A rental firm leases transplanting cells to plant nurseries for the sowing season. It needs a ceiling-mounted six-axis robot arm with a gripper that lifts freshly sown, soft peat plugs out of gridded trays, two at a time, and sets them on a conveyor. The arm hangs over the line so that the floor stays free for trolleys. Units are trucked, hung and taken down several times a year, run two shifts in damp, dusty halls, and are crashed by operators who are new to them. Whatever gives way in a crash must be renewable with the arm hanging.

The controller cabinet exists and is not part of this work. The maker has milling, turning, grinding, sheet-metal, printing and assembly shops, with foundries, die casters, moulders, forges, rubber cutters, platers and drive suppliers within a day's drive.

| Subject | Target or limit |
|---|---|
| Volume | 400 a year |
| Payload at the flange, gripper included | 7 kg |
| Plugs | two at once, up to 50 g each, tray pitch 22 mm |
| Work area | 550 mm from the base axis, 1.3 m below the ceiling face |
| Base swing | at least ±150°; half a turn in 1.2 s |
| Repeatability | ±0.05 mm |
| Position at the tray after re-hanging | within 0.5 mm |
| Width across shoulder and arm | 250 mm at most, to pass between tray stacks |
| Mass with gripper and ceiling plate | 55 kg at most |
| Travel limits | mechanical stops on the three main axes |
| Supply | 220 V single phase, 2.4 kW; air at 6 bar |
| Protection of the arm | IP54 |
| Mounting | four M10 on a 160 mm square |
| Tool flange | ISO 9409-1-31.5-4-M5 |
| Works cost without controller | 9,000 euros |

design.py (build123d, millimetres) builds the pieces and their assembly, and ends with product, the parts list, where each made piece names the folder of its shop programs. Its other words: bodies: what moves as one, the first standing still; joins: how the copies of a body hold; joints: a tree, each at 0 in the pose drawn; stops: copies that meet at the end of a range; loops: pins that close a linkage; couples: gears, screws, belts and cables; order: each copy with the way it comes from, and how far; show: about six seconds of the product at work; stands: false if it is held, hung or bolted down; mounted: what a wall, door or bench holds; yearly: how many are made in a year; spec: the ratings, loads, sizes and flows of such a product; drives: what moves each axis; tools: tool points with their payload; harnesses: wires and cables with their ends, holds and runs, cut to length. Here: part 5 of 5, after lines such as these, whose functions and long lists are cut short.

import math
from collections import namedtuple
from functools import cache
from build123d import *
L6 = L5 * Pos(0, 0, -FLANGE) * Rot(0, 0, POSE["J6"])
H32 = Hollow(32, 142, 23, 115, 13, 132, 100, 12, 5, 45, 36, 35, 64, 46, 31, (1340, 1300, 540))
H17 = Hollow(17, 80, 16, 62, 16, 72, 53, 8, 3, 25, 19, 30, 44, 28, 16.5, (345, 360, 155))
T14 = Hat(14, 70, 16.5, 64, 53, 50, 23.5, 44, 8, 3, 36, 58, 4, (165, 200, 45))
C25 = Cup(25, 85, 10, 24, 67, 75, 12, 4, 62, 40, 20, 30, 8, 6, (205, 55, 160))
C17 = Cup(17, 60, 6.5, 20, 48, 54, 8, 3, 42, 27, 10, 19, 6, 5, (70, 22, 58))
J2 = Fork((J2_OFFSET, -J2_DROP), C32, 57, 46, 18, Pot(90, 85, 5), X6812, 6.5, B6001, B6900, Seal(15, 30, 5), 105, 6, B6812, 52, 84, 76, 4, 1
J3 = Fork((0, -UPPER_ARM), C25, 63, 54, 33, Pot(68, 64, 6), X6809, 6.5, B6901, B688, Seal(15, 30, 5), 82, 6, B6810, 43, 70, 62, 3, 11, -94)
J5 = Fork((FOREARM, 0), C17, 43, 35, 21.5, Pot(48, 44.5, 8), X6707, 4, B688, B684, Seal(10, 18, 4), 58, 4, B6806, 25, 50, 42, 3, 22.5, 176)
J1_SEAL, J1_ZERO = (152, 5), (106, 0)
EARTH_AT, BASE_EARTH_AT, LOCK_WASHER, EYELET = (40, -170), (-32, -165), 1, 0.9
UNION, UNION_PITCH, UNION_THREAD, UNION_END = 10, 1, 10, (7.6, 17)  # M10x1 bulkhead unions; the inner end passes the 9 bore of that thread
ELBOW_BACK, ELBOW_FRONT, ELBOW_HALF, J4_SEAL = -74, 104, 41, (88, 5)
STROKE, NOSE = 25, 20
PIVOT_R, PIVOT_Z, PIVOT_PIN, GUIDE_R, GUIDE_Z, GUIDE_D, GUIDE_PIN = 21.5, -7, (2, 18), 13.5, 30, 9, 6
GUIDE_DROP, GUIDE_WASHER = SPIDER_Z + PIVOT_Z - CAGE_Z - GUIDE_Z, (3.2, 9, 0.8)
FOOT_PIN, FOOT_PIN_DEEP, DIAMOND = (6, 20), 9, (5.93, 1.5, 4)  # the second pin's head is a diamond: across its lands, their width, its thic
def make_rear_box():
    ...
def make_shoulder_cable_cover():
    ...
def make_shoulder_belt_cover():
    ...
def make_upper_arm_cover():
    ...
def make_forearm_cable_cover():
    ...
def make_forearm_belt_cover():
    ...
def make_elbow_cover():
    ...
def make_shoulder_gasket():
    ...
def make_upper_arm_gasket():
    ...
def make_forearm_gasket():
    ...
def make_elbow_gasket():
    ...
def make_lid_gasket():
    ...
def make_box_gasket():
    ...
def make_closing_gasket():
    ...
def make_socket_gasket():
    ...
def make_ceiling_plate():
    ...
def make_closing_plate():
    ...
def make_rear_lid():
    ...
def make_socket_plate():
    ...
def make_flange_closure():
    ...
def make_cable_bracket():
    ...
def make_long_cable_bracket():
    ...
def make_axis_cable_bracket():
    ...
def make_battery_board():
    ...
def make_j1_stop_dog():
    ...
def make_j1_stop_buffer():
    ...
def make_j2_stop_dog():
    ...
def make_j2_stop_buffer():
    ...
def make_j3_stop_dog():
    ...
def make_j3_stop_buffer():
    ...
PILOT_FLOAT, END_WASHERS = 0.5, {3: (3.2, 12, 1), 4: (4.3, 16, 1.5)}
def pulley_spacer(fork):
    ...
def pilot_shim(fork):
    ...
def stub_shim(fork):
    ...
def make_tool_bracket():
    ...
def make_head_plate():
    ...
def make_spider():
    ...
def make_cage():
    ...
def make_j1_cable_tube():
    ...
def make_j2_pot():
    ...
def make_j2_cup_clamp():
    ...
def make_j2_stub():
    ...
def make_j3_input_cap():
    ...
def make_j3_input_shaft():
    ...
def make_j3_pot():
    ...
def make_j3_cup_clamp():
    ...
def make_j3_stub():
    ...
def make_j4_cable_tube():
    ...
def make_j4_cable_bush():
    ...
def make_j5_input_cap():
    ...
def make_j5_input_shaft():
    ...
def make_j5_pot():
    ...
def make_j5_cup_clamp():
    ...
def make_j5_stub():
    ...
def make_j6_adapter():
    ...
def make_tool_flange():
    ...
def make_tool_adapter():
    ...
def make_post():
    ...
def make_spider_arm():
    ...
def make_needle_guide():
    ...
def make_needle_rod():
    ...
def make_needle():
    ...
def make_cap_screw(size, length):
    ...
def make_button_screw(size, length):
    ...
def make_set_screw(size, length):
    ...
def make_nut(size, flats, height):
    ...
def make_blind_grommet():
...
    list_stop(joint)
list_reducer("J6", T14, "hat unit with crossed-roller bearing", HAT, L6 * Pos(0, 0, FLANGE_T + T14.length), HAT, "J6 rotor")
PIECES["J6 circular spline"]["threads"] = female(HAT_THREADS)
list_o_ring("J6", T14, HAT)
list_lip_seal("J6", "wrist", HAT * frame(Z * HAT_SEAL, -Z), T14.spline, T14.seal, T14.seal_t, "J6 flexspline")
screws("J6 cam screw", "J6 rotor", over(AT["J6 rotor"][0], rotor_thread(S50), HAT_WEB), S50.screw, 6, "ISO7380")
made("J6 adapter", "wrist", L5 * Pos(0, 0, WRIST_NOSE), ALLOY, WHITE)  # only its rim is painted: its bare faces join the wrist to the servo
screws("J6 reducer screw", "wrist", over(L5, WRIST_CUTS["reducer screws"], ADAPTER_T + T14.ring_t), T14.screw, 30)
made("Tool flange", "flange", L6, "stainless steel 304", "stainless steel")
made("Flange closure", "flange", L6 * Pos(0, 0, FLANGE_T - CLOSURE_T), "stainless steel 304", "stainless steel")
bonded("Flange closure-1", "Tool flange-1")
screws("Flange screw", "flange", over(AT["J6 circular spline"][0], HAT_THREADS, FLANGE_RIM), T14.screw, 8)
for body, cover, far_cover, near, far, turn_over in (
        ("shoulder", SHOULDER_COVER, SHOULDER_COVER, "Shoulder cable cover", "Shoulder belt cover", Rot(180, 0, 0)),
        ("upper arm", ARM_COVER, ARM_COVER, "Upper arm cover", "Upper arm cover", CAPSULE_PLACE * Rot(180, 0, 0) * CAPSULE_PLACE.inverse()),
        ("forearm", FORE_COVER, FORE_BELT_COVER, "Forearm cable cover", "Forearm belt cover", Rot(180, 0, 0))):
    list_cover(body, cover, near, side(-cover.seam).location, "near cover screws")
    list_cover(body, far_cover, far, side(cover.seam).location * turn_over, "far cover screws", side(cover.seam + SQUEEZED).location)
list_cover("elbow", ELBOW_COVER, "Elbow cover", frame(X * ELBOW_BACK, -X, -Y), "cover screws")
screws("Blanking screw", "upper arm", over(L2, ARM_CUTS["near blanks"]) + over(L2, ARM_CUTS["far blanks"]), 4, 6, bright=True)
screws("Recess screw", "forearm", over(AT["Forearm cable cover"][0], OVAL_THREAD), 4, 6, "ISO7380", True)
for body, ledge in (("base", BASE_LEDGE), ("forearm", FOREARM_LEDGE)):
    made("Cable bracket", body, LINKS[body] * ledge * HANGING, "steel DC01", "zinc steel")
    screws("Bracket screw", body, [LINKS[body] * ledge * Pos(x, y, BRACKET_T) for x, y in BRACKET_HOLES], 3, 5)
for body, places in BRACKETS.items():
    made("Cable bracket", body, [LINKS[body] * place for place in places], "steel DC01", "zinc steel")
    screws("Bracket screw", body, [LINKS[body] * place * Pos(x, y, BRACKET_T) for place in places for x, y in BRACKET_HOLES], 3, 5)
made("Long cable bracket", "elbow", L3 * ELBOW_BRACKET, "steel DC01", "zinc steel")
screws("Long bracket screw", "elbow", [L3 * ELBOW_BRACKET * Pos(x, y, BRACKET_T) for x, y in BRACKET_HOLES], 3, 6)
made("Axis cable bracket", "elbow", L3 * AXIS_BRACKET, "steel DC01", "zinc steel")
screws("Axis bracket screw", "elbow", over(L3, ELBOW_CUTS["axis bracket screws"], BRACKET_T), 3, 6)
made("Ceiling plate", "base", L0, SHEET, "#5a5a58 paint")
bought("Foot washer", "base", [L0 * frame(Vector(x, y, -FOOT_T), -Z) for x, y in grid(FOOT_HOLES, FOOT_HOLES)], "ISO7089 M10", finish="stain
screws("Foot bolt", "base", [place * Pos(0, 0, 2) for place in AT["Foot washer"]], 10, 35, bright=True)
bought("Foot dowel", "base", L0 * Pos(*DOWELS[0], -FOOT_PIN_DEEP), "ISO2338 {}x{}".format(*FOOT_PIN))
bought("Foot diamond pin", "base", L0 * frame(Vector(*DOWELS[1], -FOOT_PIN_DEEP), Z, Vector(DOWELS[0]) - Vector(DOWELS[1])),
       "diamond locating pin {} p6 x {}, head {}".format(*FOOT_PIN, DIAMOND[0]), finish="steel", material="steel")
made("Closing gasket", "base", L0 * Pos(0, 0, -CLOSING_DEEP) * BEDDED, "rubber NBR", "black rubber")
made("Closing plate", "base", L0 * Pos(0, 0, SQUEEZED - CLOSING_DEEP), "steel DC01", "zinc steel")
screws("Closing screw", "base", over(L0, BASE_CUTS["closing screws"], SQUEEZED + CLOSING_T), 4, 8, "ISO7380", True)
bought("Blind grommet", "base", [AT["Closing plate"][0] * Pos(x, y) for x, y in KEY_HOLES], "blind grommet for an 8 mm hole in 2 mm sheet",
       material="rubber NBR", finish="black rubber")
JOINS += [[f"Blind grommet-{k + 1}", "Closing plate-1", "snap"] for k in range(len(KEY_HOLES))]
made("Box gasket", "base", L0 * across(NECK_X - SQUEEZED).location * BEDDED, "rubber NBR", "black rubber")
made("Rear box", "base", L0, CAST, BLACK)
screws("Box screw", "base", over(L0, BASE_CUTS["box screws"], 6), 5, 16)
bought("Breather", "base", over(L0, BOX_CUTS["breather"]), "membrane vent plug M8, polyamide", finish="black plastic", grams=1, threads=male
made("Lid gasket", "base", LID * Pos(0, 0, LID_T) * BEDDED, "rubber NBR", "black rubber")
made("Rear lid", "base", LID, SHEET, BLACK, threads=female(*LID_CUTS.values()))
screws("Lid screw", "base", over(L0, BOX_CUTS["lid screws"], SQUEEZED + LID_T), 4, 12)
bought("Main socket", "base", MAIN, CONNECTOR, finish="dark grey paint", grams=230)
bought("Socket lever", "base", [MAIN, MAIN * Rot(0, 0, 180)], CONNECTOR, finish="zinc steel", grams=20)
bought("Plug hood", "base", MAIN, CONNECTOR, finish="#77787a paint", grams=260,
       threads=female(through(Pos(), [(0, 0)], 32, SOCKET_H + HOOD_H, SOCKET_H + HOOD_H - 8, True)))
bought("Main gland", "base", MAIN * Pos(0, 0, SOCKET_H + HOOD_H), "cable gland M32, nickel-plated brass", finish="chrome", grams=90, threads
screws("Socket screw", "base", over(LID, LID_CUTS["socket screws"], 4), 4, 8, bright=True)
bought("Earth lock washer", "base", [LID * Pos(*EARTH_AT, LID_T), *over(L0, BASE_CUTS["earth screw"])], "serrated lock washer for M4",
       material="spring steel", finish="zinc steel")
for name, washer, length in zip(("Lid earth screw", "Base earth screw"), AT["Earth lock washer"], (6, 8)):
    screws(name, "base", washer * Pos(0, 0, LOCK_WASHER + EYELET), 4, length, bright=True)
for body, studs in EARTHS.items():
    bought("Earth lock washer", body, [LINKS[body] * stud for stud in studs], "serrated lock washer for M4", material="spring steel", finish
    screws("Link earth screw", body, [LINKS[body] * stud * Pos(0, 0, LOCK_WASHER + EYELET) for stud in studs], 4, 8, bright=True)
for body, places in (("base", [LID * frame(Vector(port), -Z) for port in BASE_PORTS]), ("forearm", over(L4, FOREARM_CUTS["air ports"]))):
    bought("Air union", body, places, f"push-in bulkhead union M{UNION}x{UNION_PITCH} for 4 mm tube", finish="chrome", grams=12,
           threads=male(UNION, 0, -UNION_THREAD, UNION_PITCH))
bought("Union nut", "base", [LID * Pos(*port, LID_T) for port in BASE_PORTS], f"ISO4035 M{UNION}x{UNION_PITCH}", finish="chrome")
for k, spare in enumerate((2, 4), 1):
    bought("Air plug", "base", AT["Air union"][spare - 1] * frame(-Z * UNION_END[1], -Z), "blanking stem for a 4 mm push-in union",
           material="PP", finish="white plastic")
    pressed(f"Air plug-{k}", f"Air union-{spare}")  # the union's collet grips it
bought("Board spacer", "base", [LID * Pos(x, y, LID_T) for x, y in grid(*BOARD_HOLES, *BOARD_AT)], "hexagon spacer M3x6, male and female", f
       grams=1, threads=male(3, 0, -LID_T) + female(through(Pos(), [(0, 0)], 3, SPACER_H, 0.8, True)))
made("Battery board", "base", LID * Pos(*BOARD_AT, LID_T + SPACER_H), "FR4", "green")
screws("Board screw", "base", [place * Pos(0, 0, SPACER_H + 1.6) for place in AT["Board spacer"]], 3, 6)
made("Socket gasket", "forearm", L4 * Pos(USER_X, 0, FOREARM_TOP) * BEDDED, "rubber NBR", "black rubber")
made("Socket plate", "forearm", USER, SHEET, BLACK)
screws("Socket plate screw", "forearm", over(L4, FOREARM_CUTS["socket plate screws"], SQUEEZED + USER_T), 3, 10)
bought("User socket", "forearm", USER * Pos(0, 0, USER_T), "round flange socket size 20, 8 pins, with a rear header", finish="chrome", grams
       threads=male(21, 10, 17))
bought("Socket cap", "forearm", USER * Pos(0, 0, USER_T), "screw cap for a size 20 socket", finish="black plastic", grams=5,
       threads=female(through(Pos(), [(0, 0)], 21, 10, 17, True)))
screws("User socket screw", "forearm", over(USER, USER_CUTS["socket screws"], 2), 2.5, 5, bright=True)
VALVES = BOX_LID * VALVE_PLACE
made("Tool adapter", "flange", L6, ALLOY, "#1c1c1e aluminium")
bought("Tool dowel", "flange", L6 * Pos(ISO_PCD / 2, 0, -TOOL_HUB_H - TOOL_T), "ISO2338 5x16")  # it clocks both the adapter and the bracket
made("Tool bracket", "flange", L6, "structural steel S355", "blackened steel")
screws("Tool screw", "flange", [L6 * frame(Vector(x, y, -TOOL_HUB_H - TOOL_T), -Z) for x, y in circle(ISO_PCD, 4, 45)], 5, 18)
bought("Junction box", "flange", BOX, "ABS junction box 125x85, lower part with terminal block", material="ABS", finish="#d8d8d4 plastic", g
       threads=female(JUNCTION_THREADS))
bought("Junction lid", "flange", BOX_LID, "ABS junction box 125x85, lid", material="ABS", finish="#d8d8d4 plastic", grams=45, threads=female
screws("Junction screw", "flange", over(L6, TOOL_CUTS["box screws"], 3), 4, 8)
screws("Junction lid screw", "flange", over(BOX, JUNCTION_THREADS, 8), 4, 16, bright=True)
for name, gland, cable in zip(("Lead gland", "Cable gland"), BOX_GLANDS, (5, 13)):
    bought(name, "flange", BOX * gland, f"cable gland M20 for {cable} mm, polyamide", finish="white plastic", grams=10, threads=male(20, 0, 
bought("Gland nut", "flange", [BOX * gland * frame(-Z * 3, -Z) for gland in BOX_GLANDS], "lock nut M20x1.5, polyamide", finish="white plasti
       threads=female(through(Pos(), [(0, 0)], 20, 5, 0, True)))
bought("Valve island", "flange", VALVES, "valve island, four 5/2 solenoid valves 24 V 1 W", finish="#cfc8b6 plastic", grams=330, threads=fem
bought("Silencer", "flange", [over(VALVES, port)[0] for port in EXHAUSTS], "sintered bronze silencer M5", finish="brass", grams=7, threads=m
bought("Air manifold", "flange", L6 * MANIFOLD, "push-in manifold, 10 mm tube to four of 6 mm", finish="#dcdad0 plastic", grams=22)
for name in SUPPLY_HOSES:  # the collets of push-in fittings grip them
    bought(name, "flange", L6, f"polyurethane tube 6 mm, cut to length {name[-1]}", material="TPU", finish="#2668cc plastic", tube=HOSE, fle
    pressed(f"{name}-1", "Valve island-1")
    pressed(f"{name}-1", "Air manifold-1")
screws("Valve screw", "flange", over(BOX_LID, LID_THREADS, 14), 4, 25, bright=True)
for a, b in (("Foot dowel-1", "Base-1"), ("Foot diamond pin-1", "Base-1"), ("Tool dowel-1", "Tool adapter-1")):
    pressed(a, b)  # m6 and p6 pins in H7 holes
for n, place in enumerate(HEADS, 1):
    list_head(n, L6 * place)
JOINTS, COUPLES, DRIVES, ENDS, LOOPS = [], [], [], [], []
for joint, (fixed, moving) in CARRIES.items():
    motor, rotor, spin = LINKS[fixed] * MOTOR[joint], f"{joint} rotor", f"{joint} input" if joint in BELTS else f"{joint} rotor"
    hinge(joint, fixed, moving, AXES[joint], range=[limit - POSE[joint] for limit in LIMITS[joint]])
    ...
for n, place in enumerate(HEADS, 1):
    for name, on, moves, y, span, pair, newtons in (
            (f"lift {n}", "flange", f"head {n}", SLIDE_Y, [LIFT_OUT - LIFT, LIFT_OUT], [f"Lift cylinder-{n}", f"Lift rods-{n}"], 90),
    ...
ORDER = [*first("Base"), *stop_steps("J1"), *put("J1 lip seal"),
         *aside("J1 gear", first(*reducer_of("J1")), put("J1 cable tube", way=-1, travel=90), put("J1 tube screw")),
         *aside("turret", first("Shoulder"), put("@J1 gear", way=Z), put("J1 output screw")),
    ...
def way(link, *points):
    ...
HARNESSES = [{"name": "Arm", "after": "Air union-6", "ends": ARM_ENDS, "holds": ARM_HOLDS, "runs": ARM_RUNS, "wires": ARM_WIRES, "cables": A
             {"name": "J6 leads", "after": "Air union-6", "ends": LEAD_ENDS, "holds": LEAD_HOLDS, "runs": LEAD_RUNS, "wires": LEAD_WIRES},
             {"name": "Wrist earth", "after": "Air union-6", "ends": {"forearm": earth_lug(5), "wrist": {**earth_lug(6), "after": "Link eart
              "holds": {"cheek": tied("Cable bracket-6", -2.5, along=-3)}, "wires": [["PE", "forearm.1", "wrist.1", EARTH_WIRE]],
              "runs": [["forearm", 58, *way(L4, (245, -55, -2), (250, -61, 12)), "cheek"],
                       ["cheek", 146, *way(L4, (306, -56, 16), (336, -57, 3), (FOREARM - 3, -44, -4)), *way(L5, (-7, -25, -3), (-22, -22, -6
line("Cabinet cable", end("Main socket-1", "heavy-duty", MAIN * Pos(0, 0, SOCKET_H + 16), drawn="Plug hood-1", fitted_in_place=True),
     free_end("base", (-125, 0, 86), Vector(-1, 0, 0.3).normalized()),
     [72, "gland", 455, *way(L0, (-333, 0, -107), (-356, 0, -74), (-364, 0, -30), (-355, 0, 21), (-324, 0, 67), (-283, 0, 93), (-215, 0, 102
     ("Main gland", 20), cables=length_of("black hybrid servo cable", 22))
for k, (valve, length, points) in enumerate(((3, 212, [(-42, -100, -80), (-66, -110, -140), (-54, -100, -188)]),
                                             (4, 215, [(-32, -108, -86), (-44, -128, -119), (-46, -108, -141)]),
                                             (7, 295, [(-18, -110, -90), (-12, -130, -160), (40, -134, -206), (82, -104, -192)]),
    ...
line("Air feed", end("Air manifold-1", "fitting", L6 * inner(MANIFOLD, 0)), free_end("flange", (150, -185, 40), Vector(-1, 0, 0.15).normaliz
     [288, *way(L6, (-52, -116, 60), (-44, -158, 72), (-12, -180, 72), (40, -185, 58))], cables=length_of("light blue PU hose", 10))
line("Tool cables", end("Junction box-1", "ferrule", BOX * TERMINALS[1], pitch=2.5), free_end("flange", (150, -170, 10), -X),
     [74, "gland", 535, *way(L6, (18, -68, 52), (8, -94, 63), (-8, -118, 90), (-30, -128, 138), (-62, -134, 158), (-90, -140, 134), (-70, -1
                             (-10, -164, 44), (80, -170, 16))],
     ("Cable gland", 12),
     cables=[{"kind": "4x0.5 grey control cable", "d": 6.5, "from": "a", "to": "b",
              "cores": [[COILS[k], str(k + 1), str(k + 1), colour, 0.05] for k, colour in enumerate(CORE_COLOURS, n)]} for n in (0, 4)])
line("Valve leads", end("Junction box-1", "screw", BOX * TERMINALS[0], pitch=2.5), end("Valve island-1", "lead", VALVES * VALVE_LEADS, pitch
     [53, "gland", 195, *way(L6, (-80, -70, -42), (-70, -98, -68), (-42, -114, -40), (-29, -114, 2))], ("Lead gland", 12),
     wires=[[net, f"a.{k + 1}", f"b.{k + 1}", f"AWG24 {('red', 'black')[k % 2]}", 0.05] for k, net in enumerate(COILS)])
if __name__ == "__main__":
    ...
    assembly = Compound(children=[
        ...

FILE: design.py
        AT["J2 spacer ring"][0] * make_ring(*pulley_spacer(J2)),  # J2 spacer ring-1
        AT["J2 end washer"][0] * make_ring(*END_WASHERS[4]),  # J2 end washer-1
        AT["J2 end screw"][0] * make_button_screw(4, 10),  # J2 end screw-1
        AT["J2 pot"][0] * make_j2_pot(),  # J2 pot-1
        *[place * make_cap_screw(5, 35) for place in AT["J2 reducer screw"]],  # J2 reducer screw
        AT["J2 cup clamp"][0] * make_j2_cup_clamp(),  # J2 cup clamp-1
        *[place * make_cap_screw(8, 22) for place in AT["J2 output screw"]],  # J2 output screw
        AT["J2 main bearing inner ring"][0] * make_inner_ring(J2.main),  # J2 main bearing inner ring-1
        AT["J2 main bearing outer ring"][0] * make_outer_ring(J2.main),  # J2 main bearing outer ring-1
        AT["J2 lip seal"][0] * make_lip_seal(J2.pot.d, J2.seal, J2.seal_t),  # J2 lip seal-1
        AT["J2 stub"][0] * make_j2_stub(),  # J2 stub-1
        AT["J2 support bearing inner ring"][0] * make_inner_ring(J2.support),  # J2 support bearing inner ring-1
        AT["J2 support bearing outer ring"][0] * make_outer_ring(J2.support),  # J2 support bearing outer ring-1
        AT["J2 shim"][0] * make_ring(*stub_shim(J2)),  # J2 shim-1
        *[place * make_cap_screw(4, 12) for place in AT["J2 stub screw"]],  # J2 stub screw
        AT["J2 zeroing plug"][0] * make_set_screw(5, 6),  # J2 zeroing plug-1
        AT["J3 circular spline"][0] * make_cup_case(J3),  # J3 circular spline-1
        AT["J3 flexspline"][0] * make_cup_output(J3),  # J3 flexspline-1
        AT["J3 wave generator"][0] * make_cup_cam(J3),  # J3 wave generator-1
        AT["J3 O-ring"][0] * make_o_ring(C25),  # J3 O-ring-1
        AT["J3 input cap"][0] * make_j3_input_cap(),  # J3 input cap-1
        AT["J3 input shaft"][0] * make_j3_input_shaft(),  # J3 input shaft-1
        AT["J3 input bearing inner ring"][0] * make_inner_ring(J3.input),  # J3 input bearing inner ring-1
        AT["J3 input bearing outer ring"][0] * make_outer_ring(J3.input),  # J3 input bearing outer ring-1
        AT["J3 pilot bearing inner ring"][0] * make_inner_ring(J3.pilot),  # J3 pilot bearing inner ring-1
        AT["J3 pilot bearing outer ring"][0] * make_outer_ring(J3.pilot),  # J3 pilot bearing outer ring-1
        AT["J3 pilot shim"][0] * make_ring(*pilot_shim(J3)),  # J3 pilot shim-1
        AT["J3 input seal"][0] * make_lip_seal(*J3.input_seal),  # J3 input seal-1
        *[place * make_button_screw(4, 6) for place in AT["J3 grease plug"]],  # J3 grease plug
        AT["J3 circlip"][0] * make_circlip(J3.input.bore),  # J3 circlip-1
        AT["J3 cam key"][0] * make_key("J3", "cam"),  # J3 cam key-1
        AT["J3 pulley key"][0] * make_key("J3", "pulley"),  # J3 pulley key-1
        AT["J3 spacer ring"][0] * make_ring(*pulley_spacer(J3)),  # J3 spacer ring-1
        AT["J3 end washer"][0] * make_ring(*END_WASHERS[4]),  # J3 end washer-1
        AT["J3 end screw"][0] * make_button_screw(4, 10),  # J3 end screw-1
        AT["J3 pot"][0] * make_j3_pot(),  # J3 pot-1
        *[place * make_cap_screw(4, 30) for place in AT["J3 reducer screw"]],  # J3 reducer screw
        AT["J3 cup clamp"][0] * make_j3_cup_clamp(),  # J3 cup clamp-1
        *[place * make_cap_screw(6, 18) for place in AT["J3 output screw"]],  # J3 output screw
        AT["J3 main bearing inner ring"][0] * make_inner_ring(J3.main),  # J3 main bearing inner ring-1
        AT["J3 main bearing outer ring"][0] * make_outer_ring(J3.main),  # J3 main bearing outer ring-1
        AT["J3 lip seal"][0] * make_lip_seal(J3.pot.d, J3.seal, J3.seal_t),  # J3 lip seal-1
        AT["J3 stub"][0] * make_j3_stub(),  # J3 stub-1
        AT["J3 support bearing inner ring"][0] * make_inner_ring(J3.support),  # J3 support bearing inner ring-1
        AT["J3 support bearing outer ring"][0] * make_outer_ring(J3.support),  # J3 support bearing outer ring-1
        AT["J3 shim"][0] * make_ring(*stub_shim(J3)),  # J3 shim-1
        *[place * make_cap_screw(3, 10) for place in AT["J3 stub screw"]],  # J3 stub screw
        AT["J3 zeroing plug"][0] * make_set_screw(5, 6),  # J3 zeroing plug-1
        AT["J5 circular spline"][0] * make_cup_case(J5),  # J5 circular spline-1
        AT["J5 flexspline"][0] * make_cup_output(J5),  # J5 flexspline-1
        AT["J5 wave generator"][0] * make_cup_cam(J5),  # J5 wave generator-1
        AT["J5 O-ring"][0] * make_o_ring(C17),  # J5 O-ring-1
        AT["J5 input cap"][0] * make_j5_input_cap(),  # J5 input cap-1
        AT["J5 input shaft"][0] * make_j5_input_shaft(),  # J5 input shaft-1
        AT["J5 input bearing inner ring"][0] * make_inner_ring(J5.input),  # J5 input bearing inner ring-1
        AT["J5 input bearing outer ring"][0] * make_outer_ring(J5.input),  # J5 input bearing outer ring-1
        AT["J5 pilot bearing inner ring"][0] * make_inner_ring(J5.pilot),  # J5 pilot bearing inner ring-1
        AT["J5 pilot bearing outer ring"][0] * make_outer_ring(J5.pilot),  # J5 pilot bearing outer ring-1
        AT["J5 pilot shim"][0] * make_ring(*pilot_shim(J5)),  # J5 pilot shim-1
        AT["J5 input seal"][0] * make_lip_seal(*J5.input_seal),  # J5 input seal-1
        *[place * make_button_screw(3, 4) for place in AT["J5 grease plug"]],  # J5 grease plug
        AT["J5 circlip"][0] * make_circlip(J5.input.bore),  # J5 circlip-1
        AT["J5 cam key"][0] * make_key("J5", "cam"),  # J5 cam key-1
        AT["J5 pulley key"][0] * make_key("J5", "pulley"),  # J5 pulley key-1
        AT["J5 spacer ring"][0] * make_ring(*pulley_spacer(J5)),  # J5 spacer ring-1
        AT["J5 end washer"][0] * make_ring(*END_WASHERS[3]),  # J5 end washer-1
        AT["J5 end screw"][0] * make_button_screw(3, 8),  # J5 end screw-1
        AT["J5 pot"][0] * make_j5_pot(),  # J5 pot-1
        *[place * make_cap_screw(3, 25) for place in AT["J5 reducer screw"]],  # J5 reducer screw
        AT["J5 cup clamp"][0] * make_j5_cup_clamp(),  # J5 cup clamp-1
        *[place * make_cap_screw(5, 16) for place in AT["J5 output screw"]],  # J5 output screw
        AT["J5 main bearing inner ring"][0] * make_inner_ring(J5.main),  # J5 main bearing inner ring-1
        AT["J5 main bearing outer ring"][0] * make_outer_ring(J5.main),  # J5 main bearing outer ring-1
        AT["J5 lip seal"][0] * make_lip_seal(J5.pot.d, J5.seal, J5.seal_t),  # J5 lip seal-1
        AT["J5 stub"][0] * make_j5_stub(),  # J5 stub-1
        AT["J5 support bearing inner ring"][0] * make_inner_ring(J5.support),  # J5 support bearing inner ring-1
        AT["J5 support bearing outer ring"][0] * make_outer_ring(J5.support),  # J5 support bearing outer ring-1
        AT["J5 shim"][0] * make_ring(*stub_shim(J5)),  # J5 shim-1
        *[place * make_cap_screw(3, 10) for place in AT["J5 stub screw"]],  # J5 stub screw
        AT["J5 zeroing plug"][0] * make_set_screw(5, 6),  # J5 zeroing plug-1

        AT["J1 circular spline"][0] * make_hollow_case(H32),  # J1 circular spline-1
        AT["J1 flexspline"][0] * make_hollow_output(H32),  # J1 flexspline-1
        AT["J1 wave generator"][0] * make_hollow_cam(H32),  # J1 wave generator-1
        *[place * make_cap_screw(5, 16) for place in AT["J1 reducer screw"]],  # J1 reducer screw
        *[place * make_cap_screw(5, 35) for place in AT["J1 output screw"]],  # J1 output screw
        AT["J1 cable tube"][0] * make_j1_cable_tube(),  # J1 cable tube-1
        *[place * make_cap_screw(3, 8) for place in AT["J1 tube screw"]],  # J1 tube screw
        AT["J4 circular spline"][0] * make_hollow_case(H17),  # J4 circular spline-1
        AT["J4 flexspline"][0] * make_hollow_output(H17),  # J4 flexspline-1
        AT["J4 wave generator"][0] * make_hollow_cam(H17),  # J4 wave generator-1
        *[place * make_cap_screw(3, 14) for place in AT["J4 reducer screw"]],  # J4 reducer screw
        *[place * make_cap_screw(3, 25) for place in AT["J4 output screw"]],  # J4 output screw
        AT["J4 cable tube"][0] * make_j4_cable_tube(),  # J4 cable tube-1
        *[place * make_cap_screw(3, 8) for place in AT["J4 tube screw"]],  # J4 tube screw
        *[place * make_j4_cable_bush() for place in AT["J4 cable bush"]],  # J4 cable bush
        AT["J1 lip seal"][0] * make_lip_seal(H32.ring, *J1_SEAL),  # J1 lip seal-1
        AT["J4 lip seal"][0] * make_lip_seal(H17.ring, *J4_SEAL),  # J4 lip seal-1
        AT["J1 stop dog"][0] * make_j1_stop_dog(),  # J1 stop dog-1
        *[place * make_j1_stop_buffer() for place in AT["J1 stop buffer"]],  # J1 stop buffer
        AT["J2 stop dog"][0] * make_j2_stop_dog(),  # J2 stop dog-1
        *[place * make_j2_stop_buffer() for place in AT["J2 stop buffer"]],  # J2 stop buffer
        *[place * make_cap_screw(5, 16) for place in AT["J2 stop screw"]],  # J2 stop screw
        AT["J3 stop dog"][0] * make_j3_stop_dog(),  # J3 stop dog-1
        *[place * make_j3_stop_buffer() for place in AT["J3 stop buffer"]],  # J3 stop buffer
        *[place * make_cap_screw(4, 12) for place in AT["J3 stop screw"]],  # J3 stop screw
        AT["J6 flexspline"][0] * make_hat_case(),  # J6 flexspline-1
        AT["J6 circular spline"][0] * make_hat_output(),  # J6 circular spline-1
        AT["J6 wave generator"][0] * make_hat_cam(),  # J6 wave generator-1
        AT["J6 O-ring"][0] * make_o_ring(T14),  # J6 O-ring-1
        AT["J6 lip seal"][0] * make_lip_seal(T14.spline, T14.seal, T14.seal_t),  # J6 lip seal-1
        AT["J6 cam screw"][0] * make_button_screw(3, 6),  # J6 cam screw-1
        AT["J6 adapter"][0] * make_j6_adapter(),  # J6 adapter-1
        *[place * make_cap_screw(3, 30) for place in AT["J6 reducer screw"]],  # J6 reducer screw
        AT["Tool flange"][0] * make_tool_flange(),  # Tool flange-1
        AT["Flange closure"][0] * make_flange_closure(),  # Flange closure-1
        *[place * make_cap_screw(3, 8) for place in AT["Flange screw"]],  # Flange screw
        AT["Shoulder cable cover"][0] * make_shoulder_cable_cover(),  # Shoulder cable cover-1
        *[place * make_shoulder_gasket() for place in AT["Shoulder gasket"]],  # Shoulder gasket
        *[place * make_cap_screw(4, 14) for place in AT["Shoulder cover screw"]],  # Shoulder cover screw
        AT["Shoulder belt cover"][0] * make_shoulder_belt_cover(),  # Shoulder belt cover-1
        *[place * make_upper_arm_cover() for place in AT["Upper arm cover"]],  # Upper arm cover
        *[place * make_upper_arm_gasket() for place in AT["Upper arm gasket"]],  # Upper arm gasket
        *[place * make_cap_screw(4, 14) for place in AT["Upper arm cover screw"]],  # Upper arm cover screw
        AT["Forearm cable cover"][0] * make_forearm_cable_cover(),  # Forearm cable cover-1
        *[place * make_forearm_gasket() for place in AT["Forearm gasket"]],  # Forearm gasket
        *[place * make_cap_screw(3, 10) for place in AT["Forearm cover screw"]],  # Forearm cover screw
        *[place * make_cap_screw(3, 14) for place in AT["Forearm belt cover screw"]],  # Forearm belt cover screw
        AT["Forearm belt cover"][0] * make_forearm_belt_cover(),  # Forearm belt cover-1
        AT["Elbow cover"][0] * make_elbow_cover(),  # Elbow cover-1
        AT["Elbow gasket"][0] * make_elbow_gasket(),  # Elbow gasket-1
        *[place * make_cap_screw(3, 12) for place in AT["Elbow cover screw"]],  # Elbow cover screw
        *[place * make_cap_screw(4, 6) for place in AT["Blanking screw"]],  # Blanking screw
        AT["Recess screw"][0] * make_button_screw(4, 6),  # Recess screw-1
        *[place * make_cable_bracket() for place in AT["Cable bracket"]],  # Cable bracket
        *[place * make_cap_screw(3, 5) for place in AT["Bracket screw"]],  # Bracket screw
        AT["Long cable bracket"][0] * make_long_cable_bracket(),  # Long cable bracket-1
        *[place * make_cap_screw(3, 6) for place in AT["Long bracket screw"]],  # Long bracket screw
        AT["Axis cable bracket"][0] * make_axis_cable_bracket(),  # Axis cable bracket-1
        *[place * make_cap_screw(3, 6) for place in AT["Axis bracket screw"]],  # Axis bracket screw
        AT["Ceiling plate"][0] * make_ceiling_plate(),  # Ceiling plate-1
        *[place * make_ring(10.5, 20, 2) for place in AT["Foot washer"]],  # Foot washer
        *[place * make_cap_screw(10, 35) for place in AT["Foot bolt"]],  # Foot bolt
        AT["Foot dowel"][0] * make_dowel(*FOOT_PIN),  # Foot dowel-1
        AT["Foot diamond pin"][0] * make_diamond_pin(),  # Foot diamond pin-1
        AT["Closing gasket"][0] * make_closing_gasket(),  # Closing gasket-1
        AT["Closing plate"][0] * make_closing_plate(),  # Closing plate-1
        *[place * make_button_screw(4, 8) for place in AT["Closing screw"]],  # Closing screw
        *[place * make_blind_grommet() for place in AT["Blind grommet"]],  # Blind grommet
        AT["Box gasket"][0] * make_box_gasket(),  # Box gasket-1
        AT["Rear box"][0] * make_rear_box(),  # Rear box-1
        *[place * make_cap_screw(5, 16) for place in AT["Box screw"]],  # Box screw
        AT["Breather"][0] * make_breather(),  # Breather-1
        AT["Lid gasket"][0] * make_lid_gasket(),  # Lid gasket-1
        AT["Rear lid"][0] * make_rear_lid(),  # Rear lid-1
        *[place * make_cap_screw(4, 12) for place in AT["Lid screw"]],  # Lid screw
        AT["Main socket"][0] * make_main_socket(),  # Main socket-1
        *[place * make_socket_lever() for place in AT["Socket lever"]],  # Socket lever
        AT["Plug hood"][0] * make_plug_hood(),  # Plug hood-1
        AT["Main gland"][0] * make_gland(32, 22),  # Main gland-1
        *[place * make_cap_screw(4, 8) for place in AT["Socket screw"]],  # Socket screw
        *[place * make_ring(4.3, 8, LOCK_WASHER) for place in AT["Earth lock washer"]],  # Earth lock washer
        AT["Lid earth screw"][0] * make_cap_screw(4, 6),  # Lid earth screw-1
        AT["Base earth screw"][0] * make_cap_screw(4, 8),  # Base earth screw-1
        *[place * make_cap_screw(4, 8) for place in AT["Link earth screw"]],  # Link earth screw
        *[place * make_air_union() for place in AT["Air union"]],  # Air union
        *[place * make_nut(UNION, 16, 5) for place in AT["Union nut"]],  # Union nut
        *[place * make_air_plug() for place in AT["Air plug"]],  # Air plug
        *[place * make_spacer() for place in AT["Board spacer"]],  # Board spacer
        AT["Battery board"][0] * make_battery_board(),  # Battery board-1
        *[place * make_cap_screw(3, 6) for place in AT["Board screw"]],  # Board screw
        AT["Socket gasket"][0] * make_socket_gasket(),  # Socket gasket-1
        AT["Socket plate"][0] * make_socket_plate(),  # Socket plate-1
        *[place * make_cap_screw(3, 10) for place in AT["Socket plate screw"]],  # Socket plate screw
        AT["User socket"][0] * make_user_socket(),  # User socket-1
        AT["Socket cap"][0] * make_socket_cap(),  # Socket cap-1
        *[place * make_cap_screw(2.5, 5) for place in AT["User socket screw"]],  # User socket screw
        AT["Tool adapter"][0] * make_tool_adapter(),  # Tool adapter-1
        AT["Tool dowel"][0] * make_dowel(5, 16),  # Tool dowel-1
        AT["Tool bracket"][0] * make_tool_bracket(),  # Tool bracket-1
        *[place * make_cap_screw(5, 18) for place in AT["Tool screw"]],  # Tool screw
        AT["Junction box"][0] * make_junction_box(),  # Junction box-1
        AT["Junction lid"][0] * make_junction_lid(),  # Junction lid-1
        *[place * make_cap_screw(4, 8) for place in AT["Junction screw"]],  # Junction screw
        *[place * make_cap_screw(4, 16) for place in AT["Junction lid screw"]],  # Junction lid screw
        AT["Lead gland"][0] * make_gland(20, 5.5),  # Lead gland-1
        AT["Cable gland"][0] * make_gland(20, 13),  # Cable gland-1
        *[place * make_nut(20, 26, 5) for place in AT["Gland nut"]],  # Gland nut
        AT["Valve island"][0] * make_valve_island(),  # Valve island-1
        *[place * make_silencer() for place in AT["Silencer"]],  # Silencer
        AT["Air manifold"][0] * make_air_manifold(),  # Air manifold-1
        AT["Supply hose A"][0] * make_supply_hose(0),  # Supply hose A-1
        AT["Supply hose B"][0] * make_supply_hose(1),  # Supply hose B-1
        AT["Supply hose C"][0] * make_supply_hose(2),  # Supply hose C-1
        AT["Supply hose D"][0] * make_supply_hose(3),  # Supply hose D-1
        *[place * make_cap_screw(4, 25) for place in AT["Valve screw"]],  # Valve screw
        *[place * make_lift_cylinder() for place in AT["Lift cylinder"]],  # Lift cylinder
        *[place * make_lift_rods() for place in AT["Lift rods"]],  # Lift rods
        *[place * make_cap_screw(5, 12) for place in AT["Lift screw"]],  # Lift screw
        *[place * make_head_plate() for place in AT["Head plate"]],  # Head plate
        *[place * make_cap_screw(5, 12) for place in AT["Head screw"]],  # Head screw
        *[place * make_needle_cylinder() for place in AT["Needle cylinder"]],  # Needle cylinder
        *[place * make_nut(NOSE, 26, 8) for place in AT["Nose nut"]],  # Nose nut
        *[place * make_needle_piston() for place in AT["Needle piston"]],  # Needle piston
        *[place * make_nut(8, 13, 4) for place in AT["Rod nut"]],  # Rod nut
        *[place * make_speed_valve() for place in AT["Speed valve"]],  # Speed valve
        *[place * make_coupling() for place in AT["Coupling"]],  # Coupling
        *[place * make_spider() for place in AT["Spider"]],  # Spider
        *[place * make_spider_arm() for place in AT["Spider arm"]],  # Spider arm
        *[place * make_dowel(*PIVOT_PIN) for place in AT["Pivot pin"]],  # Pivot pin
        *[place * make_post() for place in AT["Post"]],  # Post
        *[place * make_cap_screw(4, 12) for place in AT["Post screw"]],  # Post screw
        *[place * make_button_screw(4, 10) for place in AT["Cage screw"]],  # Cage screw
        *[place * make_cage() for place in AT["Cage"]],  # Cage
        *[place * make_needle_rod() for place in AT["Needle rod"]],  # Needle rod
        *[place * make_needle() for place in AT["Needle"]],  # Needle
        *[place * make_needle_guide() for place in AT["Needle guide"]],  # Needle guide
        *[place * make_ring(*GUIDE_WASHER) for place in AT["Guide washer"]],  # Guide washer
        *[place * make_cap_screw(3, 6) for place in AT["Guide screw"]],  # Guide screw
    ])

product = {
    "name": "Ceiling-mounted six-axis robot arm",
    "yearly": 400,
    "pieces": PIECES,
    "bodies": BODIES,
    "joins": JOINS,
    "joints": JOINTS,
    "stops": ENDS,
    "loops": LOOPS,
    "couples": COUPLES,
    "drives": DRIVES,
    # The 7 kg include the gripper, and hold for a load whose weight puts up to 16 N m on J4 and J5: with this gripper held level, 0.7 kg
    # at the needles. The controller sets its ramps by the load that it is given. The ranges are the bare arm's. The gripper's manifold stands on
    # its soft hoses beside the wrist: with the wrist bent, the cell's program keeps it off the forearm
    "tools": [{"on": "Tool flange-1", "at": L6.position, "payload_kg": 7}],
    "harnesses": HARNESSES,
    "order": ORDER,
    "stands": False,
    "mounted": ["Ceiling plate-1"],
    "show": [{"move": {"J2": 14, "J3": -10, "J5": -4, "lift 1": 30, "lift 2": 30}, "seconds": 0.8},
             {"move": {"lift 1": -10, "lift 2": -10, "grip 1": -STROKE, "grip 2": -STROKE}, "seconds": 0.6},
             {"move": {"J2": 25, "J3": -5, "J5": -20, "lift 1": 35, "lift 2": 35}, "seconds": 0.8},
             {"move": {"J1": 110, "J2": 38, "J3": -18, "J4": 35, "J5": 25, "J6": 60}, "seconds": 1.2},
             {"move": {"J1": 175, "J2": 30, "J3": -34, "J4": 0, "J5": 4, "J6": 90, "lift 1": 0, "lift 2": 0}, "seconds": 1.1},
             {"move": {"grip 1": 0, "grip 2": 0}, "seconds": 0.4},
             {"move": {"J1": 0, "J2": 0, "J3": 0, "J5": 0, "J6": 0}, "seconds": 1.5}],
    # The mass is an estimate: 36.5 kg of arm, 5 of gripper and 7.5 of ceiling plate.
    "spec": {"grams": 49000, "watts": 2400, "ip": 54, "mates": [["Tool flange-1", "PCD 31.5"], ["Base-1", "holes 160"]],
             "flows": [{"of": "air", "bar": 6, "in": way(L6 * MANIFOLD, (0, 0, 2))[0], "out": (VALVES * VALVE_INLETS[0]).position, "bore": 3}]},
}
